**Compact harmonic drive gearbox actuator, 90:1**

**Who needs it and why**
- We are a small robotics workshop. We build to order for labs, teaching rooms and one-off machines.
- Customers want one ready rotary axis for light arms, turntables and camera heads. They repair it themselves.

**What it must do**
- 90:1 reduction, endless rotation both ways, 40 degrees a second.
- 1.5 N m rated; 3 N m peak for up to 10 s.
- Carry 1 kg, with its centre up to 100 mm from the centre of the output face, in any attitude.
- Stay together under an accidental 100 N pull or push along the axis.
- Play at the output: 0.6 degrees at most.
- Run 500 hours at rated load before a part wears out. Replacing that part takes under an hour at a bench.

**Size and mass**
- Within 75 mm square about the axis and 65 mm long, motor included, lead excluded.
- 450 g at most.

**What it must fit**
- Motor: two-phase stepper with NEMA 17 face (four M3 on a 31 mm square, pilot 22 × 2 mm, 5 mm shaft, 4.5 mm over the flat).
- Driven link: eight M4 screws on a 30 mm circle; a centring rim 0.9 mm wide and 1 mm high, either 40 mm inside or 20 mm outside.
- Host bracket: two M3 screws 45 mm apart, on any of the four sides, up to 5 mm deep.
- The host supplies a 24 V chopper driver, homing and the stop circuit.

**Environment**
- Indoors, dry, 10 to 30 °C. No outer surface above 65 °C in continuous work.

**Volume, cost and making**
- 50 a year. It must be cheap: low part cost and no tooling to pay off.
- We have a general prototype workshop for metal and plastics, with outside firms for sheet work, machining, casting, moulding and finishing, and catalogue suppliers.

**Design reasoning**

**What the loads amount to**

The payload weighs 10 N. At 100 mm off a level axis it needs 1.0 N m, which leaves 0.5 N m of the rating for acceleration. Straight ahead of the face, it tilts the output instead. The peak of 3 N m sizes the teeth, the sleeve and the fixed ring's seat. At 40 degrees a second the motor turns at 6.67 × 90 = 600 rpm. The flexing part bends twice a turn, so 500 hours means 600 × 2 × 60 × 500 = 36 million bends. That part will set the life.

**A motor short enough**

The gear and output take 38.5 mm in front of the motor's flange. A common 40 mm motor body would make 78.5 mm, well over 65. A 20 mm pancake motor makes 58.5.

It gives 0.14 N m at 1 A. At 600 rpm I count on 0.7 of that, and on 50% efficiency in the gear. At 0.5 A the output then gets 0.14 × 0.5 × 0.7 × 90 × 0.5 = 2.2 N m, against 1.5 rated. At 0.75 A it gets 3.3, against 3. The running heat is 2 × 0.5² × 3.5 ohm = 1.75 W. Full current would bring more heat and a harder stall, so the driver is set to 0.5 A, to 0.75 A for peaks and to 0.35 A at rest. The 0.53 A that suits peaks at a crawl isn't in the model yet.

**Ninety to one inside 75 mm**

The output has 180 teeth and the flexspline 178. Each motor turn moves the output on by two teeth, which is 90:1 in the motor's own direction. Module 0.5 would give handsome teeth, but a pitch circle of 180 × 0.5 = 90 mm. Module 0.25 gives 45 mm and leaves room for bearings round it.

The flanks are straight, at 30 degrees. The flexspline's teeth are 0.36 mm thick and the rings' gaps 0.42 mm wide, both on the pitch circle. At the wave's crest that leaves 0.065 mm a flank in the output, and 0.03 in the fixed ring. Together this is 0.13/22.4 + 0.06/22.2 rad, or 0.49 degrees of play. Tighter gaps would cut the play but leave less for printing errors and run-out.

**A tube that cones**

A flat gear would set both rings side by side over the oval. Their teeth are 4 and 6 mm long, so a single row of 4 mm rollers would back 4 of 10 mm, and a second row means 24 bearings. A cup backs its teeth well, but needs a floor that flexes and a bolted flange.

I use an open tube, 20 mm long. Its rear end stays round in the fixed ring, which has the same number of teeth. Its front end is pushed oval under the output's teeth. The 10.6 mm between the two toothed rings lets it change shape gradually. Ledges on the rings stop it creeping out, with 0.6 mm of end play.

The wall is 1.7 mm under the teeth. Bending it by 0.24 mm costs E × t/2 × 3w/R² = 2000 × 0.85 × 3 × 0.24/21.05² = 2.8 MPa. Rollers and torque add to that; I estimate 8 MPa at rated load, close to what a tough resin may bear in fatigue.

**Twelve small rollers make the wave**

A plain oval cam would rub the bore at 62.8 rad/s × 20.2 mm = 1.3 m/s. A thin flexible ball bearing is a special part, out of place in a cheap product. Twelve 3 × 8 × 4 ball bearings are catalogue goods and stand every 30 degrees inside the sleeve.

Their centres lie 15.84 to 16.44 mm from the axis, so their outsides reach 20.44 mm at the crests, in a bore of 20.2 mm radius. The neighbours stand at least 0.24 mm apart. Each sits on a shim and an M3 × 12 screw, which forms its thread 7.5 mm deep in the ABS carrier.

The carrier is pushed onto the motor's shaft, and a set screw bears on the flat. A trapped M4 nut lets a screw jack it off again.

**Bearings round the teeth, not in front of them**

Two bearings ahead of the teeth would start at 26.6 mm from the flange instead of 12.9, and bring the length to 72.2 mm. So they go round the gear. The output's tooth roots lie on 45.6 mm, so a 45 mm bore is too small. The 6810, 50 × 65 × 7, is the next size.

Their middles are 10.2 mm apart. The payload 100 mm ahead of the face loads the front one with 10 × 122.1/10.2 = 120 N, against a rating of 6.1 kN.

The gap between them also solves the axial hold. The host's M3 inserts lie 8.5 mm behind the housing's front, level with this gap. Behind four of them, set screws run on into it and stand in front of the rear outer ring. A shoulder holds that ring from behind. On the journal, epoxy and a flat-wire retaining ring hold the inner rings. If the rear ring's bond takes a 100 N pull alone, it sees 100/(π × 50 × 7) = 0.09 MPa.

**Which plastic, and which printer**

At 50 a year and a low price, moulds don't pay, and neither does cutting fine internal teeth in metal. A 0.4 mm nozzle lays a bead wider than the 0.36 mm teeth. So the fixed ring, flexspline and output ring are printed in tough resin, with their axes upright.

The housing, carrier, cap and spacer have no fine teeth and are printed in ABS. Only the fits that matter are milled: the housing's three seats and motor holes in one set-up, and the carrier's shaft bore and axle holes in another. Both pieces are printed with 0.1 mm of stock on their upright faces.

Resin takes no heat-set inserts, so steel M4 nuts are bonded in behind the output's eight screw holes.

**Lead**

The motor's socket takes a keyed plug, and a 300 mm four-core lead runs to the host's driver. It stays on the fixed side, so nothing twists.

**Putting it together, and getting back in**

1. Melt in the inserts. Screw the motor on from inside and plug in its lead.
2. Bond in the fixed ring. Four notches keep the motor screws in reach, at the cost of nearly a fifth of its teeth.
3. Build the wave generator, and push it on with the shaft's rear end supported. Tighten its set screw through a hole in the housing's side, which the rear bearing later covers.
4. Grease the flexspline and slide it in.
5. Bond the nuts, bearings and spacer to the output and fit the retaining ring. Warm the housing to 50 °C, slide the output in and turn it until the teeth mesh.
6. Run in the four keeper screws.

To change the flexspline, take out the keepers, warm the housing and draw the output.

**Check against the brief**

- 90:1, endless: met, 180/2 with no stops.
- 40 degrees a second, 1.5 and 3 N m: to be tested. The motor sums give 2.2 and 3.3 N m, and rest on an assumed 50% efficiency. The strength of teeth and sleeve at 3 N m has still to be worked out.
- 1 kg payload: to be tested. The bearings have ample capacity, but the housing's wall is only 1 mm thick round them at the flats. There is no brake, so the payload may sink when the stop circuit cuts the supply. That circuit should therefore take both motor phases off the driver next and short each one, so that the motor brakes the load on its way down; the wiring sheet to ask the buyer for this isn't drawn up yet. Before release, the speed has to be measured with 1.0 N m on the output.
- 100 N along the axis: to be tested. The bond is hardly loaded; the ABS that the keepers press on sideways is the part to watch.
- Play: to be tested; 0.49 degrees on nominal sizes, against 0.6, while the bearing seat is tight. Warm, the seat comes loose, and the tilt worked out below can break the limit.
- 500 hours: to be tested, and the weakest point. The sleeve has little fatigue margin, and a bore 0.05 mm off size shortens its life. It is the wear part. Its stress at the tooth roots, warm, has to be worked out against the resin's fatigue limit; if it is over, the sleeve needs another material.
- Bench repair in an hour: to be tested.
- Size: met, 67 × 67 × 58.5 mm against 75 × 75 × 65.
- Mass: to be tested; 375 g by estimate.
- Interfaces: met on nominal sizes for motor (holes on 31 mm, pilot bore 22.05), link (holes on a 30 mm circle, grooves 1 mm wide and 1.2 deep at 40 and 20) and bracket (inserts 45 mm apart). The bracket has no margin: a screw 5 mm in just reaches the keeper behind its insert, so no keeper may lie shallower. The link's screws must reach 7.5 to 9 mm in: shorter ones don't fill the nuts, and at 10 mm they meet the turning roller screws.
- Surface below 65 °C: to be tested; I estimate 27 K over the air, so 57 °C.
- Cost: not costed; the parts must be priced before release. No tooling: met, as the made pieces are only printed and milled.

Two faults stay open. The bearing seat's 0.09 mm interference is gone at about 38 °C, as ABS grows more than steel: 0.09/(65 × 78e-6) = 18 K above 20 °C. With 27 K from the motor, this can come about in air of 11 °C. Beyond that the outer rings sit loose, and only the keepers hold the output in. So the 100 N pull has to be passed before release with the housing at 65 °C, the most that the brief allows its surface; if the ABS gives way there, the housing must be aluminium, which adds cost and mass. Even if it holds, at 57 °C the seat is 65 × 78e-6 × 37 − 0.09 = 0.098 mm loose, and the output can tilt by up to 0.098/10.2 rad, or 0.55 degrees, each way: 1.1 in all, against the 0.6 allowed. So the seat needs a tighter bore or that aluminium housing. And a stall at 0.75 A can push towards 0.14 × 0.75 × 90 = 9.5 N m less friction, far above the peak rating, so the host must not drive the axis into a stop. A hand or a jammed link can be that stop too, and a driver may miss a stall at a crawl, where the motor pushes hardest. So the driver's peak current has to follow the speed, which the buyer has yet to agree to. At a crawl it is then 0.75 × 0.7 = 0.53 A, which at 50% efficiency leaves a push of 3.3 N m, and it rises evenly to 0.75 A at 40 degrees a second. If the gear runs more freely, it is set lower. Before release the push of a stalled output has to be measured at every speed, and the teeth have to hold it.

design.py (build123d, millimetres) builds the pieces and their assembly, and ends with product, the parts list, where each made piece names the folder of its shop programs. Its other words: bodies: what moves as one, the first standing still; joins: how the copies of a body hold; joints: a tree, each at 0 in the pose drawn; flexible: thin and springy; couples: gears, screws, belts and cables; cables: drawn only; order: each copy with the way it comes from, and how far; show: about six seconds of the product at work; stands: false if it is held, hung or bolted down; mounted: what a wall, door or bench holds; part_of: the larger machine; carries: the load of its use; yearly: how many are made in a year; spec: the ratings, loads, sizes and flows of such a product; drives: what moves each axis; tools: tool points with their payload.

FILE: design.py
"""Compact 90:1 strain wave actuator: a printed gear on a NEMA 17 pancake stepper.

The flexspline is a toothed tube. Its rear end stays round and sits with all its teeth in the fixed ring, which only stops it
turning. Twelve rollers bend its front end oval, right under the output's teeth; between the two it cones, as a cup gear does.

Every piece is built about the drive's axis, z, which points from the motor to the output.
Levels (names that end in _Z) are measured from the motor's flange.
"""
from math import cos, radians, sin, sqrt, tan

from build123d import *


# Housing
WIDTH = 67  # across the flats
DEPTH = 30
CORNER = 8  # cut from each corner at 45 degrees
FACET_ANGLE = 30  # of all sloping facets, to the axis
FRONT_FACET = 3.5  # depth of the facet at each front corner
REAR_FACET = 11  # depth of the facet at each rear corner
REAR_EDGE = 5  # depth of the facet along each rear edge
MOUNT_PITCH = 45  # between the two inserts of a side
MOUNT_SETBACK = 8.5  # of the inserts, behind the front face
MOUNT_HOLE_DEPTH = 5
DRILL_POINT = 118  # degrees; its cone leads the keeper screws in
MOTOR_WALL = 2.6  # under the motor screws' heads
FLOOR_Z = 5  # the fixed ring stands here
HEAD_ROOM = 6.4  # round the motor screws' heads
PILOT_BORE = 22.05  # takes the NEMA 17 pilot
SHOULDER_D = 62  # the shoulder bears on the outer ring only
KEEPER_PLAY = 0.1  # between the keeper screws and each bearing's outer ring
KEY_HOLE, KEY_ANGLE = 3, -75  # in the underside, for the shaft screw's key; the rear bearing closes it
LEAD_IN = 0.5
EDGE_BREAK = 0.3
PRESS = 0.09  # interference of the bearing seat, on the diameter
PUSH = 0.04  # interference of the shaft bore
STOCK = 0.1  # printed on every upright face of housing and wave generator; it stays on the faces that aren't cut
SLIP = 0.5  # play on printed faces, of which the stock takes 0.2
GLUE_PLAY = 0.2  # of the bonded seats, on the diameter
M3, M3_PITCH, M3_CLEAR, M3_CORE = 3, 0.5, 3.4, 2.5

# Output disc
DISC_D = 67  # flush with the flats, so the host's bracket ends at the housing's front
DISC_T = 7.5
DISC_GAP = 1  # to the housing's front
DISC_EDGE = 0.4
SPIGOT_D = 40  # outer centring feature
RECESS_D = 20  # inner centring feature
GROOVE_W = 1
GROOVE_DEPTH = 1.2
GROOVE_EDGE = 0.2
BOLT_CIRCLE = 30
BOLTS = 8
BOLT_HOLE = 4.3  # close clearance for M4; the link's screws reach 7.5 to 9 into the face
BOLT_WALL = 4.3  # in front of the nuts that are bonded in behind these holes
COLLAR_D = 53  # bears on the inner ring only
CEILING_Z = 31.6  # the disc's inside passes 1 over the cap screws' heads

# Output journal
RIBS, RIB_D, RIB_CRUSH = 12, 1, 0.08  # the ribs centre it in the bearings, and leave room for the epoxy
SKIRT_BORE = 46.4  # running room round the flexspline
CLIP_BORE, CLIP_D, CLIP_T, CLIP_GAP = 48.5, 53, 0.8, 4  # light flat-wire retaining ring for a 50 shaft, in its groove
CLIP_GROOVE, CLIP_EDGE = 1, 1.3  # the groove's width, and the journal beyond it
SPACER_RING_BORE, SPACER_RING_D = 50.4, 54  # between the inner rings

# Strain wave gear: straight flanks, two teeth of difference
MODULE = 0.25
OUTPUT_TEETH = 180
FLEX_TEETH = OUTPUT_TEETH - 2  # the fixed ring has as many
RATIO = OUTPUT_TEETH // (OUTPUT_TEETH - FLEX_TEETH)
WAVE = 0.3  # of the rollers' oval, each way
WAVE_ANGLE = 90  # the wave's long axis stands upright
FLANK_ANGLE = 30
ADDENDUM = 0.18  # the tips pass each other at the short axis
DEDENDUM = 0.3
FLEX_TOOTH = 0.36  # thickness on the pitch circle
OUTPUT_GAP = 0.42  # width on the pitch circle: the mesh bears 0.1 of run-out or of error on the radius
FIXED_GAP = 0.42
FLEX_WALL = 1.7  # under the teeth
FLEX_W = 20
OUTPUT_FACE, FIXED_FACE = 6, 4  # length of each ring's teeth
END_PLAY = 0.6  # of the flexspline, between the ledges that stop its creep
LEDGE_D, LEDGE_T = 42, 1
RING_D = 56  # seat of the fixed ring
LUGS, LUG_W, LUG_R = 4, 6, 30  # key the fixed ring in the housing
RING_PITCH_R = MODULE * OUTPUT_TEETH / 2
FLEX_PITCH_R = RING_PITCH_R - WAVE  # meets the output's pitch circle at the wave's crests
FLEX_BORE_R = FLEX_PITCH_R - DEDENDUM - FLEX_WALL

# Output bearings, 6810-2RS
BEARING_BORE, BEARING_D, BEARING_W = 50, 65, 7
BALL_D, BALLS, BALL_CIRCLE = 3.75, 28, 57.5
RACEWAY_R = 1.9
CAGE_W, CAGE_T = 1.2, 0.6
RACE_GAP = 2.4  # between the rings
SEAL_T, SEAL_SETBACK = 0.6, 0.3

# Wave generator
ROLLERS = 12
ROLLER_BORE, ROLLER_D, ROLLER_W = 3, 8, 4  # 693-ZZ
ROLLER_INNER_D, ROLLER_OUTER_BORE = 4.4, 6.6
ROLLER_PLAY = 0.06  # on the radius: room for the flexspline to cone, so that the rollers bend it and do not stretch it
SHIELD_T, SHIELD_GAP = 0.2, 0.1
SHIM_BORE, SHIM_D, SHIM_T = 3.05, 6, 0.5  # DIN 988
CARRIER_Z = 6.6  # passes 1 over the motor screws' heads
CARRIER_D = 39
DECK_Z = 21  # the rollers stand here, in the middle of the output's teeth
AXLE_HOLE_DEPTH = 9.6
HUB_D, HUB_Z = 22.6, 23.2
BORE_MOUTH = 2  # the bore's lead-in, which also clears the step of the shaft's flat
BORE_RELIEF_D, BORE_RELIEF_Z, BORE_RELIEF_L = 5.6, 11.2, 7.4  # leaves two short lands to grip the shaft
FLAT_CUTTER_D, FLAT_RUN = 3, 2.6  # the flat runs out into two round reliefs for the shaft's corners
SHAFT_SCREW_Z = 14.6  # the set screw bears on the flat between the two lands
NUT_SLOT_Y = 7.4  # its nut bears on this wall of a slot in the rear face
NUT_POCKET = 1.4  # the jack nut stands out of the hub, and locates the cap
CAP_SCREWS, CAP_CIRCLE = 4, 15
CAP_HOLE_DEPTH = 5.5
CAP_T = 4.4
JACK_HOLE = 4.5  # clears the M4 screw that jacks the wave generator off the shaft

# Fasteners
INSERT_D, INSERT_L = 4.4, 4  # its 5 mm knurl, melted into the wall, is left off
HEAD_D, HEAD_H, KEY_AF, KEY_DEPTH = 5.5, 3, 2.5, 1.65  # ISO 4762 M3
MOTOR_SCREW_L, CAP_SCREW_L = 6, 8
SET_SCREW_L, SET_KEY_AF = 8, 1.5  # ISO 4026 M3
NUT_AF, NUT_H, NUT_THREAD = 7, 3.2, 4  # ISO 4032 M4
SHAFT_NUT_AF, SHAFT_NUT_H = 5.5, 2.4  # ISO 4032 M3
NUT_PLAY = 0.3
ROLLER_SCREW_L = 12

# Motor, NEMA 17: outside
MOTOR_W, MOTOR_L, MOTOR_CORNER, MOTOR_EDGE_R = 42.3, 20, 4, 0.8
MOTOR_PITCH, MOTOR_THREAD = 31, 4.5
PILOT_D, PILOT_H = 22, 2
SHAFT_D, SHAFT_FLAT = 5, 4.5
SHAFT_L, FLAT_L = 22, 15
FRONT_CAP, STACK_L, STACK_D = 4, 10, 50
CAP_EAR = 2  # the caps' corners reach this far over the stack
RELIEF_W, RELIEF_DEPTH = 9.5, 2  # at the rear corners, for the tie screws' heads
# Motor: inside
STATOR_BORE, SHOE_D, YOKE_AF = 26, 28.6, 37
POLES, POLE_W, POLE_TEETH, SHOE_GAP = 8, 4, 6, 1
ROTOR_D, ROTOR_TEETH, ROTOR_STACK, STEP_TOOTH = 25.8, 50, 4, 0.6
MAGNET_D, MAGNET_T = 22, 1
SPACER_D, SPACER_T = 8, 0.5
MOTOR_BEARING_D, MOTOR_BEARING_W, MOTOR_RACE_D, MOTOR_LIP = 16, 5, 8.5, 0.8  # 625-ZZ
WASHER_D, WASHER_BORE, WASHER_H = 15.6, 12.8, 0.4
FORMER_T, COIL_T, COIL_L, LINK_W = 0.4, 1.8, 3, 1.2
BOBBIN_R = YOKE_AF / 2 - COIL_L - 2 * FORMER_T
CORE_W, CORE_H = POLE_W + 2 * FORMER_T, STACK_L + 2 * FORMER_T
COIL_W, COIL_H = CORE_W + 2 * COIL_T, CORE_H + 2 * COIL_T
CAP_FLOOR, CAP_HUB_D, CAP_VENT_D = 1.4, 19, 9
TIE_L, TIE_HEAD_H, TIE_SLOT, TIE_BOSS_D, TIE_BOSS_H = 13.5, 1.8, 0.6, 4.6, 2.5
LEAD_BOARD_W, LEAD_BOARD_T, LEAD_BOARD_X = 16, 1, 14
# Motor lead: JST PH six-way at the motor, JST XH four-way at the driver
PH_PITCH, PH_WAYS, SOCKET_W, SOCKET_H, SOCKET_L, SOCKET_WALL = 2, 6, 14, 4.8, 7, 0.6
MOUTH_W, MOUTH_H = SOCKET_W - 2 * SOCKET_WALL, SOCKET_H - 2 * SOCKET_WALL
PLUG_W, PLUG_H, PLUG_L, PLUG_KEY_W, PIN_D = 13.8, 4.5, 6.85, 6, 0.6
XH_PITCH, XH_W, XH_H, XH_L, XH_KEY_W = 2.5, 12.3, 4.1, 7.75, 1
WIRE_D = 1.2
PHASE_WAYS = (1, 3, 4, 6)  # the socket's ways that carry the two phases
DRIVER_PLUG_X, DRIVER_PLUG_Y = 48, 78

# Levels that follow
MOUNT_Z = DEPTH - MOUNT_SETBACK
BEARING_GAP = M3 + 2 * KEEPER_PLAY  # the keeper screws, on the inserts' axes, reach in here
SEAT_Z = MOUNT_Z - BEARING_GAP / 2 - BEARING_W
COLLAR_Z = SEAT_Z + 2 * BEARING_W + BEARING_GAP
OUTPUT_Z = SEAT_Z - CLIP_GROOVE - CLIP_EDGE  # rear end of the journal
RING_TOP_Z = FLOOR_Z + LEDGE_T + FIXED_FACE
FLEX_Z = FLOOR_Z + LEDGE_T + END_PLAY / 2
MESH_Z = FLEX_Z + FLEX_W + END_PLAY / 2 - OUTPUT_FACE  # rear end of the output's teeth
DISC_Z = DEPTH + DISC_GAP
FACE_Z = DISC_Z + DISC_T
OUTPUT_NUT_Z = FACE_Z - BOLT_WALL - NUT_H
ROLLER_Z = DECK_Z + SHIM_T
FLAT_Y = SHAFT_FLAT - SHAFT_D / 2
STACK_END_Z = -FRONT_CAP - STACK_L
STACK_MID_Z = STACK_END_Z + STACK_L / 2
FRONT_BEARING_Z = PILOT_H - MOTOR_LIP - MOTOR_BEARING_W
ROTOR_Z = FRONT_BEARING_Z - SPACER_T - 2 * ROTOR_STACK - MAGNET_T
REAR_BEARING_Z = ROTOR_Z - SPACER_T - MOTOR_BEARING_W
LEAD_BOARD_Z = CAP_FLOOR - MOTOR_L
SOCKET_Z = LEAD_BOARD_Z + LEAD_BOARD_T + SOCKET_H / 2
SOCKET_X = MOTOR_W / 2 + EDGE_BREAK
PLUG_END = 2 * SOCKET_WALL + PLUG_L

ON_BASE = (Align.CENTER, Align.CENTER, Align.MIN)
HANGING = (Align.CENTER, Align.CENTER, Align.MAX)
ALONG_X = (Align.MIN, Align.CENTER, Align.CENTER)
OUTWARD = (Align.MIN, Align.CENTER)


def polar(radius, angle, across=0.0):
    """The point at this radius and angle, moved square to the radius by across."""
    a = radians(angle)
    return radius * cos(a) - across * sin(a), radius * sin(a) + across * cos(a)


def toothing(teeth, pitch_r, width, below, above):
    """Outline of outward teeth, or of a ring's gaps, that are this wide on their pitch circle; the first lies on the x axis."""
    slope = tan(radians(FLANK_ANGLE))
    corners = [(h, side * (width / 2 - h * slope)) for h, side in ((-below, -1), (above, -1), (above, 1), (-below, 1))]
    return [polar(pitch_r + h, 360 * k / teeth, across) for k in range(teeth) for h, across in corners]


ROTOR_ANGLE = KEY_ANGLE - 90  # the shaft's flat, toward the rotor's +y, faces the key hole
ROLLER_PATH_R = FLEX_BORE_R - ROLLER_D / 2 - ROLLER_PLAY
ROLLER_CENTRES = [polar(ROLLER_PATH_R + WAVE * cos(radians(720 * k / ROLLERS)), WAVE_ANGLE - ROTOR_ANGLE + 360 * k / ROLLERS) for k in range(ROLLERS)]
CAP_SCREW_CENTRES = [polar(CAP_CIRCLE / 2, 45 + 360 * k / CAP_SCREWS) for k in range(CAP_SCREWS)]
MOTOR_SCREW_CENTRES = [(x * MOTOR_PITCH / 2, y * MOTOR_PITCH / 2) for x, y in ((1, 1), (-1, 1), (-1, -1), (1, -1))]
MOUNTS = [Rot(0, 0, side) * Location((WIDTH / 2, way * MOUNT_PITCH / 2, MOUNT_Z), (0, 90, 0)) for side in (0, 90, 180, 270) for way in (-1, 1)]
KEEPERS = [place * Pos(0, 0, -MOUNT_HOLE_DEPTH) for place in MOUNTS[::2]]  # behind one insert of each side


def rim(part, diameter, z):
    """The circular edges of this diameter, about the axis, at this level."""
    return [e for e in part.edges().filter_by(GeomType.CIRCLE) if abs(e.radius - diameter / 2) < 1e-3 and (e.arc_center - Vector(0, 0, z)).length < 1e-3]


def side_view(half, rear, front):
    """The housing between two opposite faces, with facets this deep at the rear and the front."""
    run = 1 / tan(radians(FACET_ANGLE))
    right = [(half - rear, 0), (half, rear * run), (half, DEPTH - front * run)] + ([(half - front, DEPTH)] if front else [])
    return right + [(-x, z) for x, z in reversed(right)]


def make_housing():
    across_corners = (WIDTH - CORNER) * sqrt(2)
    flats, corners = side_view(WIDTH / 2, REAR_EDGE, 0), side_view(across_corners / 2, REAR_FACET, FRONT_FACET)
    with BuildPart() as housing:
        Box(WIDTH, WIDTH, DEPTH, align=ON_BASE)
        for angle, view in ((0, flats), (90, flats), (45, corners), (135, corners)):
            with BuildSketch(Plane.XZ.rotated((0, 0, angle))):
                Polygon(*view, align=None)
            extrude(amount=WIDTH, both=True, mode=Mode.INTERSECT)
        # Seats of the two 6810 bearings and of the fixed ring
        with Locations((0, 0, DEPTH)):
            Hole((BEARING_D - PRESS) / 2, DEPTH - SEAT_Z)
            Hole(SHOULDER_D / 2, DEPTH - RING_TOP_Z)
            Hole(RING_D / 2, DEPTH - FLOOR_Z)
            Hole(PILOT_BORE / 2)
        chamfer(rim(housing, BEARING_D - PRESS, DEPTH) + rim(housing, PILOT_BORE, 0), EDGE_BREAK)
        chamfer(rim(housing, RING_D, RING_TOP_Z), LEAD_IN)
        with BuildSketch(Plane.XY.offset(FLOOR_Z)):
            with PolarLocations(0, LUGS, 45):
                Rectangle(LUG_R + SLIP, LUG_W + SLIP, align=OUTWARD)
        extrude(amount=RING_TOP_Z - FLOOR_Z, mode=Mode.SUBTRACT)
        # Motor wall, NEMA 17
        with Locations(*[(x, y, FLOOR_Z) for x, y in MOTOR_SCREW_CENTRES]):
            CounterBoreHole(M3_CLEAR / 2, HEAD_ROOM / 2, FLOOR_Z - MOTOR_WALL)
        # Holes for the mounting inserts
        with Locations(*MOUNTS):
            Cylinder(INSERT_D / 2, MOUNT_HOLE_DEPTH, align=HANGING, mode=Mode.SUBTRACT)
        # Four of them go on into the bearing seat: the keeper screws form their threads here
        with Locations(*KEEPERS):
            Cylinder(M3_CORE / 2, SET_SCREW_L, align=HANGING, mode=Mode.SUBTRACT)
            Cone(0, INSERT_D / 2, INSERT_D / 2 / tan(radians(DRILL_POINT / 2)), align=HANGING, mode=Mode.SUBTRACT)
        # Key hole
        with BuildSketch(Plane.YZ.rotated((0, 0, KEY_ANGLE))):
            with Locations((0, SHAFT_SCREW_Z)):
                Circle(KEY_HOLE / 2)
        extrude(amount=WIDTH, mode=Mode.SUBTRACT)
    return housing.part


def make_fixed_ring():
    height, root_r = RING_TOP_Z - FLOOR_Z, FLEX_PITCH_R + DEDENDUM
    with BuildPart() as ring:
        with BuildSketch():
            Circle((RING_D - GLUE_PLAY) / 2)
            with PolarLocations(0, LUGS, 45):
                Rectangle(LUG_R, LUG_W, align=OUTWARD)
        extrude(amount=height)
        chamfer(ring.edges().group_by(Axis.Z)[0], LEAD_IN)
        Hole(LEDGE_D / 2)
        # Mouth, then the teeth down to the ledge
        with Locations((0, 0, height)):
            Cone(root_r - LEAD_IN, root_r + EDGE_BREAK, LEAD_IN + EDGE_BREAK, align=HANGING, mode=Mode.SUBTRACT)
        with BuildSketch(Plane.XY.offset(height)):
            Polygon(*toothing(FLEX_TEETH, FLEX_PITCH_R, FIXED_GAP, ADDENDUM, DEDENDUM), align=None)
        extrude(amount=-FIXED_FACE, mode=Mode.SUBTRACT)
        # Notches round the motor screws, which come out with the ring in place
        with Locations(*MOTOR_SCREW_CENTRES):
            Hole(HEAD_ROOM / 2)
    return ring.part


def make_flexspline():
    # Round, as it is printed. The rollers are drawn 0.24 into it at the wave's crests, where they push its teeth 0.3 deep
    # into the output's; at the short axis it follows them inward, and the tips clear.
    tip_r = FLEX_PITCH_R + ADDENDUM
    with BuildPart() as flexspline:
        # Both ends are alike: a lead-in for the rollers, and one for the rings' teeth
        with BuildSketch(Plane.XZ):
            with Locations((FLEX_BORE_R, FLEX_W / 2)):
                Rectangle(tip_r + EDGE_BREAK - FLEX_BORE_R, FLEX_W, align=OUTWARD)
            chamfer(vertices().group_by(Axis.X)[0], LEAD_IN)
            chamfer(vertices().group_by(Axis.X)[-1], 2 * EDGE_BREAK)
        revolve(axis=Axis.Z)
        with BuildSketch():
            Polygon(*toothing(FLEX_TEETH, FLEX_PITCH_R, FLEX_TOOTH, DEDENDUM, ADDENDUM), align=None)
        extrude(amount=FLEX_W, mode=Mode.INTERSECT)
    return flexspline.part


def make_output_ring():
    seat, mesh, collar, disc, ceiling, face = (z - OUTPUT_Z for z in (SEAT_Z, MESH_Z, COLLAR_Z, DISC_Z, CEILING_Z, FACE_Z))
    journal_r, root_r = (BEARING_BORE - GLUE_PLAY) / 2, RING_PITCH_R + DEDENDUM
    with BuildPart() as output:
        # Journal for the two 6810 bearings, collar and disc
        with BuildSketch(Plane.XZ):
            Polygon((SKIRT_BORE / 2, 0), (journal_r, 0), (journal_r, collar), (COLLAR_D / 2, collar), (COLLAR_D / 2, disc), (DISC_D / 2, disc),
                    (DISC_D / 2, face), (0, face), (0, ceiling), (LEDGE_D / 2, ceiling), (LEDGE_D / 2, mesh), (SKIRT_BORE / 2, mesh), align=None)
            # Grooves that make the two centring features
            with Locations(((SPIGOT_D + GROOVE_W) / 2, face), ((RECESS_D - GROOVE_W) / 2, face)):
                Rectangle(GROOVE_W, 2 * GROOVE_DEPTH, mode=Mode.SUBTRACT)
            # Groove for the retaining ring
            with Locations((CLIP_BORE / 2, seat - CLIP_GROOVE / 2)):
                Rectangle(CLIP_D - CLIP_BORE, CLIP_GROOVE, align=OUTWARD, mode=Mode.SUBTRACT)
        revolve(axis=Axis.Z)
        chamfer(rim(output, DISC_D, face), DISC_EDGE)
        chamfer(rim(output, 2 * journal_r, 0) + rim(output, SKIRT_BORE, 0), EDGE_BREAK)
        chamfer([e for d in (RECESS_D, SPIGOT_D, SPIGOT_D + 2 * GROOVE_W) for e in rim(output, d, face)], GROOVE_EDGE)
        # Centring ribs
        with Locations((0, 0, seat)):
            with PolarLocations((BEARING_BORE + RIB_CRUSH - RIB_D) / 2, RIBS, 180 / RIBS):
                Cylinder(RIB_D / 2, collar - seat, align=ON_BASE)
        with Locations((0, 0, face)):
            Hole(BOLT_HOLE / 2)
            with PolarLocations(BOLT_CIRCLE / 2, BOLTS):
                Hole(BOLT_HOLE / 2)
        # Pockets for eight ISO 4032 M4 nuts, as resin takes no heat-set inserts
        with BuildSketch(Plane.XY.offset(ceiling)):
            with PolarLocations(BOLT_CIRCLE / 2, BOLTS):
                RegularPolygon((NUT_AF + NUT_PLAY) / 2, 6, major_radius=False, rotation=30)
        extrude(amount=face - BOLT_WALL - ceiling, mode=Mode.SUBTRACT)
        chamfer([e for e in output.edges().filter_by(GeomType.LINE) if abs(e.center().Z - ceiling) < 1e-3], EDGE_BREAK)
        # Mouth, then the teeth up to the ledge
        with Locations((0, 0, mesh)):
            Cone(root_r + EDGE_BREAK, root_r - LEAD_IN, LEAD_IN + EDGE_BREAK, align=ON_BASE, mode=Mode.SUBTRACT)
        with BuildSketch(Plane.XY.offset(mesh)):
            Polygon(*toothing(OUTPUT_TEETH, RING_PITCH_R, OUTPUT_GAP, ADDENDUM, DEDENDUM), align=None)
        extrude(amount=OUTPUT_FACE, mode=Mode.SUBTRACT)
    return output.part


def make_bearing_spacer():
    with BuildPart() as spacer:
        Cylinder(SPACER_RING_D / 2, BEARING_GAP, align=ON_BASE)
        Hole(SPACER_RING_BORE / 2)
        chamfer(rim(spacer, SPACER_RING_BORE, 0) + rim(spacer, SPACER_RING_BORE, BEARING_GAP), EDGE_BREAK)
    return spacer.part


def make_wave_generator():
    screw, deck, top = (z - CARRIER_Z for z in (SHAFT_SCREW_Z, DECK_Z, HUB_Z))
    with BuildPart() as carrier:
        Cylinder(CARRIER_D / 2, deck, align=ON_BASE)
        Cylinder(HUB_D / 2, top, align=ON_BASE)
        chamfer(rim(carrier, CARRIER_D, 0) + rim(carrier, HUB_D, top), EDGE_BREAK)
        # Bore for the 5 mm D shaft; the flat takes the torque
        Hole((SHAFT_D - PUSH) / 2)
        with Locations((0, 0, BORE_RELIEF_Z - CARRIER_Z)):
            Cylinder(BORE_RELIEF_D / 2, BORE_RELIEF_L, align=ON_BASE, mode=Mode.SUBTRACT)
        with Locations((0, FLAT_Y, 0)):
            Box(SHAFT_D, SHAFT_D / 2, top, align=(Align.CENTER, Align.MIN, Align.MIN))
        with BuildSketch():
            with Locations((0, FLAT_Y - FLAT_CUTTER_D / 2)):
                SlotCenterToCenter(FLAT_RUN, FLAT_CUTTER_D)
        extrude(amount=top, mode=Mode.SUBTRACT)
        mouth_r = FLAT_Y - EDGE_BREAK
        Cone(mouth_r + BORE_MOUTH, mouth_r, BORE_MOUTH, align=ON_BASE, mode=Mode.SUBTRACT)
        # Way for the set screw, between two axles, and the slot for its ISO 4032 M3 nut
        with BuildSketch(Plane.XZ):
            with Locations((0, screw)):
                Circle(M3_CLEAR / 2)
        extrude(amount=-CARRIER_D, mode=Mode.SUBTRACT)
        with BuildSketch(Plane.XZ.offset(-NUT_SLOT_Y)):
            Rectangle(SHAFT_NUT_AF + SLIP, screw, align=(Align.CENTER, Align.MIN))
            with Locations((0, screw)):
                RegularPolygon((SHAFT_NUT_AF + SLIP) / 2, 6, major_radius=False, rotation=30)
        extrude(amount=SHAFT_NUT_H + SLIP, mode=Mode.SUBTRACT)
        # Pocket for the ISO 4032 M4 nut, and holes for the cap's inserts
        with BuildSketch(Plane.XY.offset(top)):
            RegularPolygon((NUT_AF + SLIP) / 2, 6, major_radius=False)
        extrude(amount=-NUT_POCKET, mode=Mode.SUBTRACT)
        chamfer(carrier.edges().group_by(Axis.Z)[-1].filter_by(GeomType.LINE), EDGE_BREAK)
        with Locations(*[(x, y, top) for x, y in CAP_SCREW_CENTRES]):
            Hole(INSERT_D / 2, CAP_HOLE_DEPTH)
        # Holes for the roller axles, on the wave's oval; the screws form the threads in place of a tap
        with Locations(*[(x, y, deck) for x, y in ROLLER_CENTRES]):
            CounterSinkHole(M3_CORE / 2, M3_CORE / 2 + EDGE_BREAK, AXLE_HOLE_DEPTH, 90)
    return carrier.part


def make_wave_generator_cap():
    with BuildPart() as cap:
        Cylinder(HUB_D / 2, CAP_T, align=ON_BASE)
        chamfer(rim(cap, HUB_D, CAP_T), LEAD_IN)
        # The shaft's tip stops on the jack nut, and the nut on this pocket's floor
        with BuildSketch():
            RegularPolygon((NUT_AF + NUT_PLAY) / 2, 6, major_radius=False)
        extrude(amount=SHAFT_L + NUT_H - HUB_Z, mode=Mode.SUBTRACT)
        chamfer(cap.edges().group_by(Axis.Z)[0].filter_by(GeomType.LINE), EDGE_BREAK)
        Hole(JACK_HOLE / 2)
        with Locations(*CAP_SCREW_CENTRES):
            Hole(M3_CLEAR / 2)
    return cap.part


# Bought pieces


def plain_ring(bore, outside, width):
    with BuildPart() as ring:
        with BuildSketch():
            Circle(outside / 2)
            Circle(bore / 2, mode=Mode.SUBTRACT)
        extrude(amount=width)
    return ring.part


def bearing_ring(bore, outside):
    with BuildPart() as ring:
        with BuildSketch(Plane.XZ):
            with Locations(((bore + outside) / 4, BEARING_W / 2)):
                Rectangle((outside - bore) / 2, BEARING_W)
            chamfer(vertices(), EDGE_BREAK)
            with Locations((BALL_CIRCLE / 2, BEARING_W / 2)):
                Circle(RACEWAY_R, mode=Mode.SUBTRACT)
        revolve(axis=Axis.Z)
    return ring.part


def make_bearing_outer_ring():
    return bearing_ring(BALL_CIRCLE + RACE_GAP, BEARING_D)


def make_bearing_inner_ring():
    return bearing_ring(BEARING_BORE, BALL_CIRCLE - RACE_GAP)


def make_bearing_balls():
    with BuildPart() as balls:
        with BuildSketch(Plane.XZ):
            with Locations((BALL_CIRCLE / 2, BEARING_W / 2)):
                Rectangle(CAGE_W, CAGE_T)
        revolve(axis=Axis.Z)
        with Locations((0, 0, BEARING_W / 2)):
            with PolarLocations(BALL_CIRCLE / 2, BALLS):
                Sphere(BALL_D / 2)
    return balls.part


def make_bearing_seal():
    return plain_ring(BALL_CIRCLE - RACE_GAP, BALL_CIRCLE + RACE_GAP, SEAL_T)


def make_retaining_ring():
    with BuildPart() as ring:
        add(plain_ring(CLIP_BORE, CLIP_D, CLIP_T))
        Box(CLIP_D, CLIP_GAP, CLIP_D, align=ALONG_X, mode=Mode.SUBTRACT)
    return ring.part


def shielded_outer_ring(inner_d, bore, outside, width):
    """Outer ring of a small ball bearing with its two shields; the balls are left out"""
    with BuildPart() as ring:
        add(plain_ring(bore, outside, width))
        chamfer(rim(ring, outside, 0) + rim(ring, outside, width), SHIELD_T)
        with Locations((0, 0, SHIELD_T), (0, 0, width - 2 * SHIELD_T)):
            add(plain_ring(inner_d + SHIELD_GAP, bore, SHIELD_T))
    return ring.part


def make_roller_outer_ring():
    return shielded_outer_ring(ROLLER_INNER_D, ROLLER_OUTER_BORE, ROLLER_D, ROLLER_W)


def make_roller_inner_ring():
    return plain_ring(ROLLER_BORE, ROLLER_INNER_D, ROLLER_W)


def make_shim():
    return plain_ring(SHIM_BORE, SHIM_D, SHIM_T)


def make_insert():
    with BuildPart() as insert:
        Cylinder(INSERT_D / 2, INSERT_L, align=HANGING)
        Hole(M3 / 2)
    return insert.part


def make_socket_screw(length):
    with BuildPart() as screw:
        Cylinder(HEAD_D / 2, HEAD_H, align=ON_BASE)
        Cylinder(M3 / 2, length, align=HANGING)
        chamfer(rim(screw, HEAD_D, HEAD_H) + rim(screw, M3, -length), EDGE_BREAK)
        with BuildSketch(Plane.XY.offset(HEAD_H)):
            RegularPolygon(KEY_AF / 2, 6, major_radius=False)
        extrude(amount=-KEY_DEPTH, mode=Mode.SUBTRACT)
    return screw.part


def make_set_screw():
    with BuildPart() as screw:
        Cylinder(M3 / 2, SET_SCREW_L, align=HANGING)
        chamfer(rim(screw, M3, -SET_SCREW_L), EDGE_BREAK)
        with BuildSketch():
            RegularPolygon(SET_KEY_AF / 2, 6, major_radius=False)
        extrude(amount=-KEY_DEPTH, mode=Mode.SUBTRACT)
    return screw.part


def make_nut(flats, height, thread):
    with BuildPart() as nut:
        with BuildSketch():
            RegularPolygon(flats / 2, 6, major_radius=False)
            Circle(thread / 2, mode=Mode.SUBTRACT)
        extrude(amount=height)
    return nut.part


def motor_outline():
    with BuildSketch() as outline:
        Rectangle(MOTOR_W, MOTOR_W)
        chamfer(outline.vertices(), MOTOR_CORNER)
        fillet(outline.vertices(), MOTOR_EDGE_R)
    return outline.sketch


def coil_room():
    with BuildSketch() as room:
        RegularPolygon(YOKE_AF / 2, POLES, major_radius=False, rotation=180 / POLES)
        Circle(CAP_HUB_D / 2, mode=Mode.SUBTRACT)
    return room.sketch


def make_motor_front_cap():
    with BuildPart() as cap:
        extrude(motor_outline(), amount=-FRONT_CAP - CAP_EAR)
        with Locations((0, 0, -FRONT_CAP)):
            Cylinder(STACK_D / 2, CAP_EAR, align=HANGING, mode=Mode.SUBTRACT)
            with Locations(*MOTOR_SCREW_CENTRES):
                Cylinder(TIE_BOSS_D / 2, TIE_BOSS_H, align=HANGING)
        extrude(Pos(0, 0, -FRONT_CAP) * coil_room(), amount=FRONT_CAP - CAP_FLOOR, mode=Mode.SUBTRACT)
        Cylinder(PILOT_D / 2, PILOT_H, align=ON_BASE)
        chamfer(rim(cap, PILOT_D, PILOT_H), EDGE_BREAK)
        with Locations((0, 0, PILOT_H - MOTOR_LIP)):
            Cylinder(MOTOR_BEARING_D / 2, MOTOR_L, align=HANGING, mode=Mode.SUBTRACT)
        Hole(CAP_VENT_D / 2)
        with Locations(*MOTOR_SCREW_CENTRES):
            Hole(M3 / 2)
    return cap.part


def make_motor_rear_cap():
    length = MOTOR_L + STACK_END_Z
    with BuildPart() as cap:
        extrude(motor_outline(), amount=length + CAP_EAR)
        with Locations((0, 0, length)):
            Cylinder(STACK_D / 2, CAP_EAR, align=ON_BASE, mode=Mode.SUBTRACT)
        extrude(Pos(0, 0, CAP_FLOOR) * coil_room(), amount=length, mode=Mode.SUBTRACT)
        with BuildSketch():
            with GridLocations(MOTOR_W, MOTOR_W, 2, 2):
                RectangleRounded(2 * RELIEF_W, 2 * RELIEF_W, RELIEF_W - (MOTOR_W - MOTOR_PITCH) / 2)
        extrude(amount=RELIEF_DEPTH, mode=Mode.SUBTRACT)
        fillet([e for e in cap.edges().filter_by(Axis.Z) if e.center().Z < RELIEF_DEPTH and max(abs(e.center().X), abs(e.center().Y)) > MOTOR_W / 2 - EDGE_BREAK], MOTOR_EDGE_R)
        with Locations((0, 0, MOTOR_LIP)):
            Cylinder(MOTOR_BEARING_D / 2, length, align=ON_BASE, mode=Mode.SUBTRACT)
        Hole(CAP_VENT_D / 2)
        with Locations(*MOTOR_SCREW_CENTRES):
            Hole(M3_CLEAR / 2)
        # Window for the lead board
        with Locations((LEAD_BOARD_X, 0, CAP_FLOOR)):
            Box(MOTOR_W, LEAD_BOARD_W, length, align=(Align.MIN, Align.CENTER, Align.MIN), mode=Mode.SUBTRACT)
    return cap.part


def make_motor_stator():
    step = 360 / ROTOR_TEETH
    with BuildPart() as stator:
        with BuildSketch():
            Rectangle(MOTOR_W, MOTOR_W)
            Circle(STACK_D / 2, mode=Mode.INTERSECT)
            RegularPolygon(YOKE_AF / 2, POLES, major_radius=False, rotation=180 / POLES, mode=Mode.SUBTRACT)
            Circle(SHOE_D / 2)
            with PolarLocations(0, POLES):
                Rectangle(YOKE_AF / 2 + EDGE_BREAK, POLE_W, align=OUTWARD)
            Circle(STATOR_BORE / 2, mode=Mode.SUBTRACT)
            with PolarLocations(SHOE_D / 2, POLES, 180 / POLES):
                Rectangle(POLE_W, SHOE_GAP, mode=Mode.SUBTRACT)
            for k in range(POLE_TEETH - 1):
                with PolarLocations(STATOR_BORE / 2, POLES, (k + 1 - POLE_TEETH / 2) * step):
                    Rectangle(2 * STEP_TOOTH, SHOE_GAP, mode=Mode.SUBTRACT)
            with Locations(*MOTOR_SCREW_CENTRES):
                Circle(TIE_BOSS_D / 2, mode=Mode.SUBTRACT)
        extrude(amount=STACK_L)
    return stator.part


def pole_planes(radius):
    return [Plane.YZ.rotated((0, 0, 360 * k / POLES)).offset(radius) for k in range(POLES)]


def make_motor_coil_former():
    with BuildPart() as former:
        with BuildSketch():
            RegularPolygon(YOKE_AF / 2, POLES, major_radius=False, rotation=180 / POLES)
            RegularPolygon(YOKE_AF / 2 - FORMER_T, POLES, major_radius=False, rotation=180 / POLES, mode=Mode.SUBTRACT)
        extrude(amount=COIL_H / 2, both=True)
        with BuildSketch(*pole_planes(BOBBIN_R)):
            Rectangle(COIL_W, COIL_H)
        extrude(amount=FORMER_T)
        with BuildSketch(*pole_planes(BOBBIN_R + FORMER_T)):
            Rectangle(CORE_W, CORE_H)
        extrude(amount=COIL_L)
        with PolarLocations(0, POLES):
            Box(YOKE_AF, POLE_W, STACK_L, align=ALONG_X, mode=Mode.SUBTRACT)
    return former.part


def make_motor_winding():
    with BuildPart() as winding:
        with BuildSketch(*pole_planes(BOBBIN_R + FORMER_T)):
            RectangleRounded(COIL_W, COIL_H, COIL_T)
            Rectangle(CORE_W, CORE_H, mode=Mode.SUBTRACT)
        extrude(amount=COIL_L)
        # The wires that cross from coil to coil are drawn as one ring
        link_r = BOBBIN_R + FORMER_T + COIL_L / 2
        with BuildSketch(Plane.XY.offset(-COIL_H / 2)):
            Circle(link_r + LINK_W / 2)
            Circle(link_r - LINK_W / 2, mode=Mode.SUBTRACT)
        extrude(amount=-FORMER_T)
        # Both ends of each phase go down to the lead board
        with BuildSketch(Plane.XY.offset(-COIL_H / 2)):
            with Locations(*[polar(link_r, (way - (PH_WAYS + 1) / 2) * PH_PITCH / link_r / radians(1)) for way in PHASE_WAYS]):
                Circle(PIN_D / 2)
        extrude(amount=LEAD_BOARD_Z + LEAD_BOARD_T - STACK_MID_Z + COIL_H / 2)
    return winding.part


def make_motor_shaft():
    with BuildPart() as shaft:
        with Locations((0, 0, SHAFT_L)):
            Cylinder(SHAFT_D / 2, SHAFT_L - REAR_BEARING_Z, align=HANGING)
        chamfer(rim(shaft, SHAFT_D, SHAFT_L), EDGE_BREAK)
        with Locations((0, FLAT_Y, SHAFT_L)):
            Box(SHAFT_D, SHAFT_D, FLAT_L, align=(Align.CENTER, Align.MIN, Align.MAX), mode=Mode.SUBTRACT)
    return shaft.part


def make_motor_rotor_stack():
    with BuildPart() as stack:
        with BuildSketch():
            Circle(ROTOR_D / 2)
            Circle(SHAFT_D / 2, mode=Mode.SUBTRACT)
            with PolarLocations(ROTOR_D / 2, ROTOR_TEETH):
                Rectangle(2 * STEP_TOOTH, SHOE_GAP, mode=Mode.SUBTRACT)
        extrude(amount=ROTOR_STACK)
    return stack.part


def make_motor_magnet():
    return plain_ring(SHAFT_D, MAGNET_D, MAGNET_T)


def make_motor_spacer():
    return plain_ring(SHAFT_D, SPACER_D, SPACER_T)


def make_motor_bearing_outer_ring():
    return shielded_outer_ring(MOTOR_RACE_D, WASHER_BORE, MOTOR_BEARING_D, MOTOR_BEARING_W)


def make_motor_bearing_inner_ring():
    return plain_ring(SHAFT_D, MOTOR_RACE_D, MOTOR_BEARING_W)


def make_motor_wave_washer():
    # Drawn flat, at its working height
    return plain_ring(WASHER_BORE, WASHER_D, WASHER_H)


def make_motor_tie_screw():
    with BuildPart() as screw:
        Cylinder(HEAD_D / 2, TIE_HEAD_H, align=HANGING)
        fillet(rim(screw, HEAD_D, -TIE_HEAD_H), MOTOR_EDGE_R)
        Cylinder(M3 / 2, TIE_L, align=ON_BASE)
        with Locations((0, 0, -TIE_HEAD_H)):
            with PolarLocations(0, 2, angular_range=180):
                Box(M3, TIE_SLOT, TIE_HEAD_H, mode=Mode.SUBTRACT)
    return screw.part


def make_motor_lead_board():
    with BuildPart() as board:
        with BuildSketch():
            Rectangle(SOCKET_X + SOCKET_L - LEAD_BOARD_X, LEAD_BOARD_W, align=OUTWARD)
        extrude(amount=LEAD_BOARD_T)
    return board.part


def make_motor_socket():
    with BuildPart() as socket:
        Box(SOCKET_L, SOCKET_W, SOCKET_H, align=ALONG_X)
        with Locations((2 * SOCKET_WALL, 0, 0)):
            Box(SOCKET_L, MOUTH_W, MOUTH_H, align=ALONG_X, mode=Mode.SUBTRACT)
        with Locations((SOCKET_L / 2, 0, SOCKET_H / 2)):
            Box(SOCKET_L, PLUG_KEY_W, SOCKET_H, align=ALONG_X, mode=Mode.SUBTRACT)
        with BuildSketch(Plane.YZ):
            with GridLocations(PH_PITCH, 0, PH_WAYS, 1):
                Circle(PIN_D / 2)
        extrude(amount=SOCKET_L / 2)
    return socket.part


def make_motor_plug():
    with BuildPart() as plug:
        with Locations((2 * SOCKET_WALL, 0, 0)):
            Box(PLUG_L, MOUTH_W, MOUTH_H, align=ALONG_X)
        with Locations((SOCKET_L, 0, 0)):
            Box(PLUG_END - SOCKET_L, PLUG_W, PLUG_H, align=ALONG_X)
        with Locations((SOCKET_L / 2, 0, SOCKET_WALL)):
            Box(PLUG_END - SOCKET_L / 2, PLUG_KEY_W, MOUTH_H, align=ALONG_X)
        with BuildSketch(Plane.YZ):
            with GridLocations(PH_PITCH, 0, PH_WAYS, 1):
                Circle(PIN_D / 2)
        extrude(amount=SOCKET_L / 2, mode=Mode.SUBTRACT)
    return plug.part


def make_driver_plug():
    with BuildPart() as plug:
        Box(XH_W, XH_L, XH_H, align=(Align.CENTER, Align.MIN, Align.MIN))
        with Locations((0, XH_L / 2, XH_H)):
            with GridLocations(3 * XH_PITCH, 0, 2, 1):
                Box(XH_KEY_W, XH_L, SOCKET_WALL, align=ON_BASE)
        with Locations((0, XH_L, XH_H / 2)):
            with GridLocations(XH_PITCH, 0, 4, 1):
                Box(WIRE_D, XH_L, WIRE_D, mode=Mode.SUBTRACT)
    return plug.part


# The axis lies level, with the output toward -y and the housing's front face on y = 0
AXIS = Location((0, DEPTH, WIDTH / 2), (90, 0, 0))
UPRIGHT = AXIS * Rot(0, 0, WAVE_ANGLE)
TURNED = AXIS * Rot(0, 0, ROTOR_ANGLE)
FORWARD, BACKWARD = [0, -1, 0], [0, 1, 0]
SIDES = ([1, 0, 0], [0, 0, 1], [-1, 0, 0], [0, 0, -1])
KEY_WAY = [cos(radians(KEY_ANGLE)), 0, sin(radians(KEY_ANGLE))]


def point(place, x=0.0, y=0.0, z=0.0):
    return [round(v, 4) for v in (place * Pos(x, y, z)).position]

if __name__ == "__main__":
    insert, shim, tie_screw = make_insert(), make_shim(), make_motor_tie_screw()
    roller_screw, cap_screw, motor_screw = (make_socket_screw(length) for length in (ROLLER_SCREW_L, CAP_SCREW_L, MOTOR_SCREW_L))
    set_screw, nut, shaft_nut = make_set_screw(), make_nut(NUT_AF, NUT_H, NUT_THREAD), make_nut(SHAFT_NUT_AF, SHAFT_NUT_H, M3)
    outer_ring, inner_ring, balls, seal = make_bearing_outer_ring(), make_bearing_inner_ring(), make_bearing_balls(), make_bearing_seal()
    roller_outer, roller_inner = make_roller_outer_ring(), make_roller_inner_ring()
    rotor_stack, spacer = make_motor_rotor_stack(), make_motor_spacer()
    motor_outer, motor_inner = make_motor_bearing_outer_ring(), make_motor_bearing_inner_ring()
    bearings = [AXIS * Pos(0, 0, SEAT_Z + k * (BEARING_W + BEARING_GAP)) for k in range(2)]
    motor_bearings = [AXIS * Pos(0, 0, z) for z in (FRONT_BEARING_Z, REAR_BEARING_Z)]
    assembly = Compound(children=[
        AXIS * make_housing(),  # Housing-1
        *[AXIS * place * insert for place in MOUNTS],  # Mounting insert
        *[AXIS * place * set_screw for place in KEEPERS],  # Keeper screw
        UPRIGHT * Pos(0, 0, FLOOR_Z) * make_fixed_ring(),  # Fixed ring-1
        UPRIGHT * Pos(0, 0, FLEX_Z) * make_flexspline(),  # Flexspline-1
        AXIS * Pos(0, 0, OUTPUT_Z) * make_output_ring(),  # Output ring-1
        *[AXIS * Rot(0, 0, 360 * k / BOLTS) * Location((BOLT_CIRCLE / 2, 0, OUTPUT_NUT_Z), (0, 0, 30)) * nut for k in range(BOLTS)],  # Output nut
        AXIS * Pos(0, 0, SEAT_Z + BEARING_W) * make_bearing_spacer(),  # Bearing spacer-1
        AXIS * Pos(0, 0, SEAT_Z - CLIP_T) * make_retaining_ring(),  # Retaining ring-1
        *[place * outer_ring for place in bearings],  # Output bearing outer ring
        *[place * inner_ring for place in bearings],  # Output bearing inner ring
        *[place * balls for place in bearings],  # Output bearing balls
        *[place * Pos(0, 0, z) * seal for place in bearings for z in (SEAL_SETBACK, BEARING_W - SEAL_SETBACK - SEAL_T)],  # Output bearing seal
        TURNED * Pos(0, 0, CARRIER_Z) * make_wave_generator(),  # Wave generator-1
        TURNED * Location((0, NUT_SLOT_Y - STOCK, SHAFT_SCREW_Z), (90, 0, 30)) * shaft_nut,  # Shaft nut-1
        TURNED * Location((0, FLAT_Y + SET_SCREW_L, SHAFT_SCREW_Z), (-90, 0, 0)) * set_screw,  # Shaft screw-1
        *[TURNED * Pos(x, y, DECK_Z) * shim for x, y in ROLLER_CENTRES],  # Roller shim
        *[TURNED * Pos(x, y, ROLLER_Z) * roller_inner for x, y in ROLLER_CENTRES],  # Roller inner ring
        *[TURNED * Pos(x, y, ROLLER_Z) * roller_outer for x, y in ROLLER_CENTRES],  # Roller outer ring
        *[TURNED * Pos(x, y, ROLLER_Z + ROLLER_W) * roller_screw for x, y in ROLLER_CENTRES],  # Roller screw
        *[TURNED * Pos(x, y, HUB_Z) * insert for x, y in CAP_SCREW_CENTRES],  # Cap insert
        TURNED * Pos(0, 0, SHAFT_L) * nut,  # Jack nut-1
        TURNED * Pos(0, 0, HUB_Z) * make_wave_generator_cap(),  # Wave generator cap-1
        *[TURNED * Pos(x, y, HUB_Z + CAP_T) * cap_screw for x, y in CAP_SCREW_CENTRES],  # Cap screw
        *[AXIS * Pos(x, y, MOTOR_WALL) * motor_screw for x, y in MOTOR_SCREW_CENTRES],  # Motor screw
        AXIS * make_motor_front_cap(),  # Motor front cap-1
        AXIS * Pos(0, 0, STACK_END_Z) * make_motor_stator(),  # Motor stator-1
        AXIS * Pos(0, 0, -MOTOR_L) * make_motor_rear_cap(),  # Motor rear cap-1
        AXIS * Pos(0, 0, STACK_MID_Z) * make_motor_coil_former(),  # Motor coil former-1
        AXIS * Pos(0, 0, STACK_MID_Z) * make_motor_winding(),  # Motor winding-1
        *[AXIS * Pos(x, y, RELIEF_DEPTH - MOTOR_L) * tie_screw for x, y in MOTOR_SCREW_CENTRES],  # Motor tie screw
        *[place * motor_outer for place in motor_bearings],  # Motor bearing outer ring
        *[place * motor_inner for place in motor_bearings],  # Motor bearing inner ring
        AXIS * Pos(0, 0, REAR_BEARING_Z - WASHER_H) * make_motor_wave_washer(),  # Motor wave washer-1
        TURNED * make_motor_shaft(),  # Motor shaft-1
        *[TURNED * Location((0, 0, ROTOR_Z + k * (ROTOR_STACK + MAGNET_T)), (0, 0, k * 180 / ROTOR_TEETH)) * rotor_stack for k in range(2)],  # Motor rotor stack
        TURNED * Pos(0, 0, ROTOR_Z + ROTOR_STACK) * make_motor_magnet(),  # Motor magnet-1
        *[TURNED * Pos(0, 0, z - SPACER_T) * spacer for z in (FRONT_BEARING_Z, ROTOR_Z)],  # Motor spacer
        AXIS * Pos(LEAD_BOARD_X, 0, LEAD_BOARD_Z) * make_motor_lead_board(),  # Motor lead board-1
        AXIS * Pos(SOCKET_X, 0, SOCKET_Z) * make_motor_socket(),  # Motor socket-1
        AXIS * Pos(SOCKET_X, 0, SOCKET_Z) * make_motor_plug(),  # Motor plug-1
        Pos(DRIVER_PLUG_X, DRIVER_PLUG_Y, 0) * make_driver_plug(),  # Driver plug-1
    ])


def copies(name, count):
    return [f"{name}-{k + 1}" for k in range(count)]


def bought(name, material, finish, grams, **more):
    return {"bought": name, "material": material, "finish": finish, "grams": grams, **more}


def m3_thread(x, y, top, length):
    return {"male": False, "d": M3, "pitch": M3_PITCH, "from": [x, y, top], "to": [x, y, top - length]}


def bearing_parts(k):
    return [f"Output bearing {part}-{k}" for part in ("outer ring", "inner ring", "balls")] + [f"Output bearing seal-{n}" for n in (2 * k - 1, 2 * k)]


STEPPER = "NEMA stepper motor 17, 42 x 20, D shaft 5, 0.14 N m, 1 A"
BEARING = "ball bearing 6810-2RS, 50 x 65 x 7, 6.1 kN"
ROLLER = "ball bearing 693-ZZ, 3 x 8 x 4"
INSERT = bought("brass heat-set insert M3 x 4, knurl 5", "brass", "brass", 0.3, threads=[m3_thread(0, 0, 0, INSERT_L)])
ROTOR = ["Motor shaft-1", "Motor magnet-1", *copies("Motor rotor stack", 2), *copies("Motor spacer", 2), *copies("Motor bearing inner ring", 2)]
MOTOR_CASE = ["Motor front cap-1", "Motor stator-1", "Motor rear cap-1", "Motor coil former-1", "Motor winding-1", *copies("Motor tie screw", 4),
              *copies("Motor bearing outer ring", 2), "Motor wave washer-1", "Motor lead board-1", "Motor socket-1"]
CENTRE = point(AXIS, z=MOUNT_Z)
PEAK_TORQUE = 3  # N m
PLUG_X = SOCKET_X + PLUG_END

product = {
    "name": "Compact 90:1 strain wave actuator",
    "yearly": 50,
    "pieces": {
        "Housing": {"folder": "housing", "material": "ABS", "finish": "black plastic"},
        "Fixed ring": {"folder": "fixed_ring", "material": "resin", "finish": "black plastic"},
        "Flexspline": {"folder": "flexspline", "material": "resin", "finish": "orange plastic", "flexible": True},
        "Output ring": {"folder": "output_ring", "material": "resin", "finish": "black plastic"},
        "Bearing spacer": {"folder": "bearing_spacer", "material": "ABS", "finish": "black plastic"},
        "Wave generator": {"folder": "wave_generator", "material": "ABS", "finish": "black plastic"},
        "Wave generator cap": {"folder": "wave_generator_cap", "material": "ABS", "finish": "black plastic"},
        "Mounting insert": INSERT,
        "Cap insert": INSERT,
        "Output bearing outer ring": bought(BEARING, "bearing steel", "ground steel", 23),
        "Output bearing inner ring": bought(BEARING, "bearing steel", "ground steel", 20),
        "Output bearing balls": bought(BEARING, "bearing steel", "ground steel", 7),
        "Output bearing seal": bought(BEARING, "rubber NBR", "black rubber", 0.5),
        "Retaining ring": bought("flat-wire shaft circlip, light, 50 x 0.8, groove 48.5 x 1", "spring steel", "blackened steel", 2.2, flexible=True),
        "Roller inner ring": bought(ROLLER, "bearing steel", "ground steel", 0.25),
        "Roller outer ring": bought(ROLLER, "bearing steel", "ground steel", 0.6),
        "Roller shim": bought("shim ring 3 x 6 x 0.5, steel, DIN 988", "steel", "steel", 0.08),
        # Plain screws, which pass the rollers' bores and form their threads in the ABS; each roller is pushed inward as it is tightened
        "Roller screw": bought("socket cap screw M3 x 12, ISO 4762", "steel", "blackened steel", 1,
                               threads=[{"male": True, "d": M3, "pitch": -M3_PITCH, "from": [0, 0, 0], "to": [0, 0, -ROLLER_SCREW_L]}]),
        # Each keeper is run through its insert until it lies 5 deep, which leaves the insert free for the host's screw
        "Keeper screw": bought("socket set screw M3 x 8, ISO 4026", "steel", "blackened steel", 0.3,
                               threads=[{"male": True, "d": M3, "pitch": -M3_PITCH, "from": [0, 0, 0], "to": [0, 0, -SET_SCREW_L]}]),
        # Cap, motor and shaft screws are bought with a nylon locking patch, as liquid thread lock cracks ABS; the names leave it out
        "Cap screw": {"bought": "ISO4762 M3x8"},
        "Motor screw": {"bought": "ISO4762 M3x6"},
        "Shaft screw": {"bought": "ISO4026 M3x8"},
        "Shaft nut": {"bought": "ISO4032 M3"},
        "Jack nut": {"bought": "ISO4032 M4"},
        "Output nut": {"bought": "ISO4032 M4", "finish": "blackened steel"},
        "Motor front cap": bought(STEPPER, "die-cast aluminium", "aluminium", 12, threads=[m3_thread(x, y, 0, MOTOR_THREAD) for x, y in MOTOR_SCREW_CENTRES]),
        "Motor rear cap": bought(STEPPER, "die-cast aluminium", "aluminium", 14),
        "Motor stator": bought(STEPPER, "laminated steel", "#2e2e2e paint", 54),
        "Motor coil former": bought(STEPPER, "PA6", "white plastic", 1.2),
        "Motor winding": bought(STEPPER, "copper", "copper", 11),
        "Motor tie screw": bought(STEPPER, "steel", "zinc steel", 1),
        "Motor bearing outer ring": bought(STEPPER, "bearing steel", "ground steel", 3.4),
        "Motor bearing inner ring": bought(STEPPER, "bearing steel", "ground steel", 1.4),
        "Motor wave washer": bought(STEPPER, "spring steel", "blackened steel", 0.1),
        "Motor shaft": bought(STEPPER, "stainless steel 303", "ground steel", 5.8),
        "Motor rotor stack": bought(STEPPER, "laminated steel", "steel", 14.5),
        "Motor magnet": bought(STEPPER, "neodymium magnet", "nickel", 2.7),
        "Motor spacer": bought(STEPPER, "PA6", "white plastic", 0.02),
        "Motor lead board": bought(STEPPER, "FR4", "green plastic", 0.4),
        "Motor socket": bought(STEPPER, "PA6", "white plastic", 0.4),
        "Motor plug": bought("JST PH plug, 6 ways, 2 A", "PA6", "white plastic", 0.4),
        "Driver plug": bought("JST XH plug, 4 ways, 3 A", "PA6", "white plastic", 0.5),
    },
    # The flexspline stands round on the frame, though its wave runs round with the input
    # The balls go with the output, though they run at about half its speed
    "bodies": {
        "frame": ["Housing-1"],
        "output": ["Output ring-1", "Bearing spacer-1", "Retaining ring-1", *copies("Output nut", BOLTS),
                   *copies("Output bearing inner ring", 2), *copies("Output bearing balls", 2)],
        "input": [*ROTOR, "Wave generator-1", "Wave generator cap-1", "Jack nut-1", "Shaft nut-1", "Shaft screw-1",
                  *copies("Cap insert", CAP_SCREWS), *copies("Cap screw", CAP_SCREWS), *copies("Roller shim", ROLLERS),
                  *copies("Roller inner ring", ROLLERS), *copies("Roller screw", ROLLERS)],
        **{f"roller {k + 1}": [ring] for k, ring in enumerate(copies("Roller outer ring", ROLLERS))},
    },
    # No friction fit holds the output in. A pull goes from the journal, by its bond and its retaining ring, into the rear bearing,
    # whose outer ring lies between the housing's shoulder and the four keeper screws. The glue is a toughened epoxy.
    "joins": [
        *[[name, "Housing-1", "press"] for name in [*copies("Mounting insert", len(MOUNTS)), *copies("Output bearing outer ring", 2)]],
        ["Fixed ring-1", "Housing-1", "glue"],
        *[[name, "Output ring-1", "glue"] for name in [*copies("Output bearing inner ring", 2), "Bearing spacer-1", *copies("Output nut", BOLTS)]],
        ["Retaining ring-1", "Output ring-1", "snap"],
        *[[name, "Wave generator-1", "press"] for name in ["Motor shaft-1", *copies("Cap insert", CAP_SCREWS)]],
        ["Motor plug-1", "Motor socket-1", "press"],
    ],
    # The rollers idle on free hinges; in use the flexspline's bore turns them back at 5 times the input's speed
    "joints": [
        {"name": "output", "type": "hinge", "on": "frame", "moves": "output", "at": CENTRE, "axis": FORWARD},
        {"name": "input", "type": "hinge", "on": "frame", "moves": "input", "at": point(AXIS), "axis": FORWARD},
        *[{"name": f"roller {k + 1}", "type": "hinge", "on": "input", "moves": f"roller {k + 1}", "at": point(TURNED, x, y, ROLLER_Z + ROLLER_W / 2), "axis": FORWARD}
          for k, (x, y) in enumerate(ROLLER_CENTRES)],
    ],
    # The rollers bend the flexspline, which the fixed ring holds; the output gains two teeth on it each motor turn.
    "couples": [
        {"follows": "input", "drive": "output", "ratio": RATIO, "between": ["Wave generator-1", "Output ring-1"]},
    ],
    # At 600 rpm the motor pulls 0.7 of its holding torque: with 50% efficiency, 2.2 N m at the output at 0.5 A, and 3.3 at 0.75 A.
    "drives": [{"joint": "output", "by": ["Motor stator-1", "Motor shaft-1"], "rated": 1.5, "peak": PEAK_TORQUE, "speed": 40, "brake": False}],
    "tools": [{"on": "Output ring-1", "at": point(AXIS, z=FACE_Z), "payload_kg": 1}],
    # Supply: 24 V from the host's chopper driver; the host fuses it, and its stop circuit cuts it.
    # The driver gives 0.5 A rms a phase to run (1.75 W in the windings), 0.35 A at rest, and 0.75 A for peaks of up to 10 s:
    # at the motor's full 1 A a stall overloads the teeth and its heat softens the housing.
    # Motor phase A: black and green; phase B: red and blue. There is no brake, encoder or switch.
    # The motor's lead is 300 long and is tied to the host; it is drawn short
    "cables": [
        {"d": WIRE_D, "finish": f"{colour} plastic", "through": [
            ["frame", point(AXIS, PLUG_X, (way - (PH_WAYS + 1) / 2) * PH_PITCH, SOCKET_Z), [1, 0, 0]],
            ["frame", [DRIVER_PLUG_X + (k - 1.5) * XH_PITCH, DRIVER_PLUG_Y, XH_H / 2], BACKWARD]]}
        for k, (colour, way) in enumerate(zip(("black", "green", "red", "blue"), PHASE_WAYS))
    ],
    "order": [
        {"put": ["Housing-1"]},
        *[{"put": copies("Mounting insert", len(MOUNTS))[2 * k:2 * k + 2], "from": way, "travel": 10} for k, way in enumerate(SIDES)],
        {"put": [*MOTOR_CASE, *ROTOR], "from": BACKWARD, "travel": 30},
        {"put": copies("Motor screw", 4), "from": FORWARD, "travel": 40},
        {"put": ["Motor plug-1"], "from": [1, 0, 0], "travel": 15},
        {"put": ["Driver plug-1"], "from": [0, 0, 1], "travel": 15},
        {"put": ["Fixed ring-1"], "from": FORWARD, "travel": 55},
        {"group": "wave generator", "steps": [
            {"put": ["Wave generator-1"]},
            {"put": copies("Cap insert", CAP_SCREWS), "from": FORWARD, "travel": 10},
            {"put": ["Shaft nut-1"], "from": BACKWARD, "travel": 15},
            {"put": ["Shaft screw-1"], "from": KEY_WAY, "travel": 20},
            {"put": copies("Roller shim", ROLLERS), "from": FORWARD, "travel": 20},
            # Every other roller first, as they stand close
            *[{"put": copies("Roller inner ring", ROLLERS)[k::2] + copies("Roller outer ring", ROLLERS)[k::2], "from": FORWARD, "travel": 20} for k in range(2)],
            {"put": copies("Roller screw", ROLLERS), "from": FORWARD, "travel": 20},
            {"put": ["Jack nut-1"], "from": FORWARD, "travel": 10},
            {"put": ["Wave generator cap-1"], "from": FORWARD, "travel": 10},
            {"put": copies("Cap screw", CAP_SCREWS), "from": FORWARD, "travel": 15},
        ]},
        # About 220 N, with the shaft's rear end supported through the motor's rear cap; the shaft screw is then tightened
        # through the key hole. To jack the carrier off, output and flexspline come out first, and the key in the loosened screw holds it.
        {"put": ["@wave generator"], "from": FORWARD, "travel": 100},
        # Teeth, ledges and bore get a plastic-safe grease, which is no piece here
        {"put": ["Flexspline-1"], "from": FORWARD, "travel": 120},
        {"group": "output", "steps": [
            {"put": ["Output ring-1"]},
            {"put": copies("Output nut", BOLTS), "from": BACKWARD, "travel": 30},
            {"put": bearing_parts(2), "from": BACKWARD, "travel": 30},
            {"put": ["Bearing spacer-1"], "from": BACKWARD, "travel": 30},
            {"put": bearing_parts(1), "from": BACKWARD, "travel": 30},
            {"put": ["Retaining ring-1"], "from": BACKWARD, "travel": 10},
        ]},
        # The housing is warmed to 50 C, so the bearings slide in without force, and the teeth drop into mesh as the output is
        # turned through a pitch of 2 degrees. With the keepers out, it comes apart the same way.
        {"put": ["@output"], "from": FORWARD, "travel": 180},
        *[{"put": [name], "from": way, "travel": 20} for name, way in zip(copies("Keeper screw", len(KEEPERS)), SIDES)],
    ],
    "show": [{"move": {"output": 180}, "seconds": 4.5, "steady": True}, {"move": {"output": 120}, "seconds": 1.5}],
    "carries": [{"on": ["Output ring-1"], "newtons": 10}],
    "stands": False,
    "mounted": ["Housing-1"],
    "part_of": "robot arm",  # or any other host that brings the driver
    "spec": {"grams": 375, "volts": 24, "watts": 10, "mates": [["Housing-1", "NEMA 17"], ["Output ring-1", f"PCD {BOLT_CIRCLE}"]],
             "loads": [{"joint": "output", "newton_metres": PEAK_TORQUE}]},
}
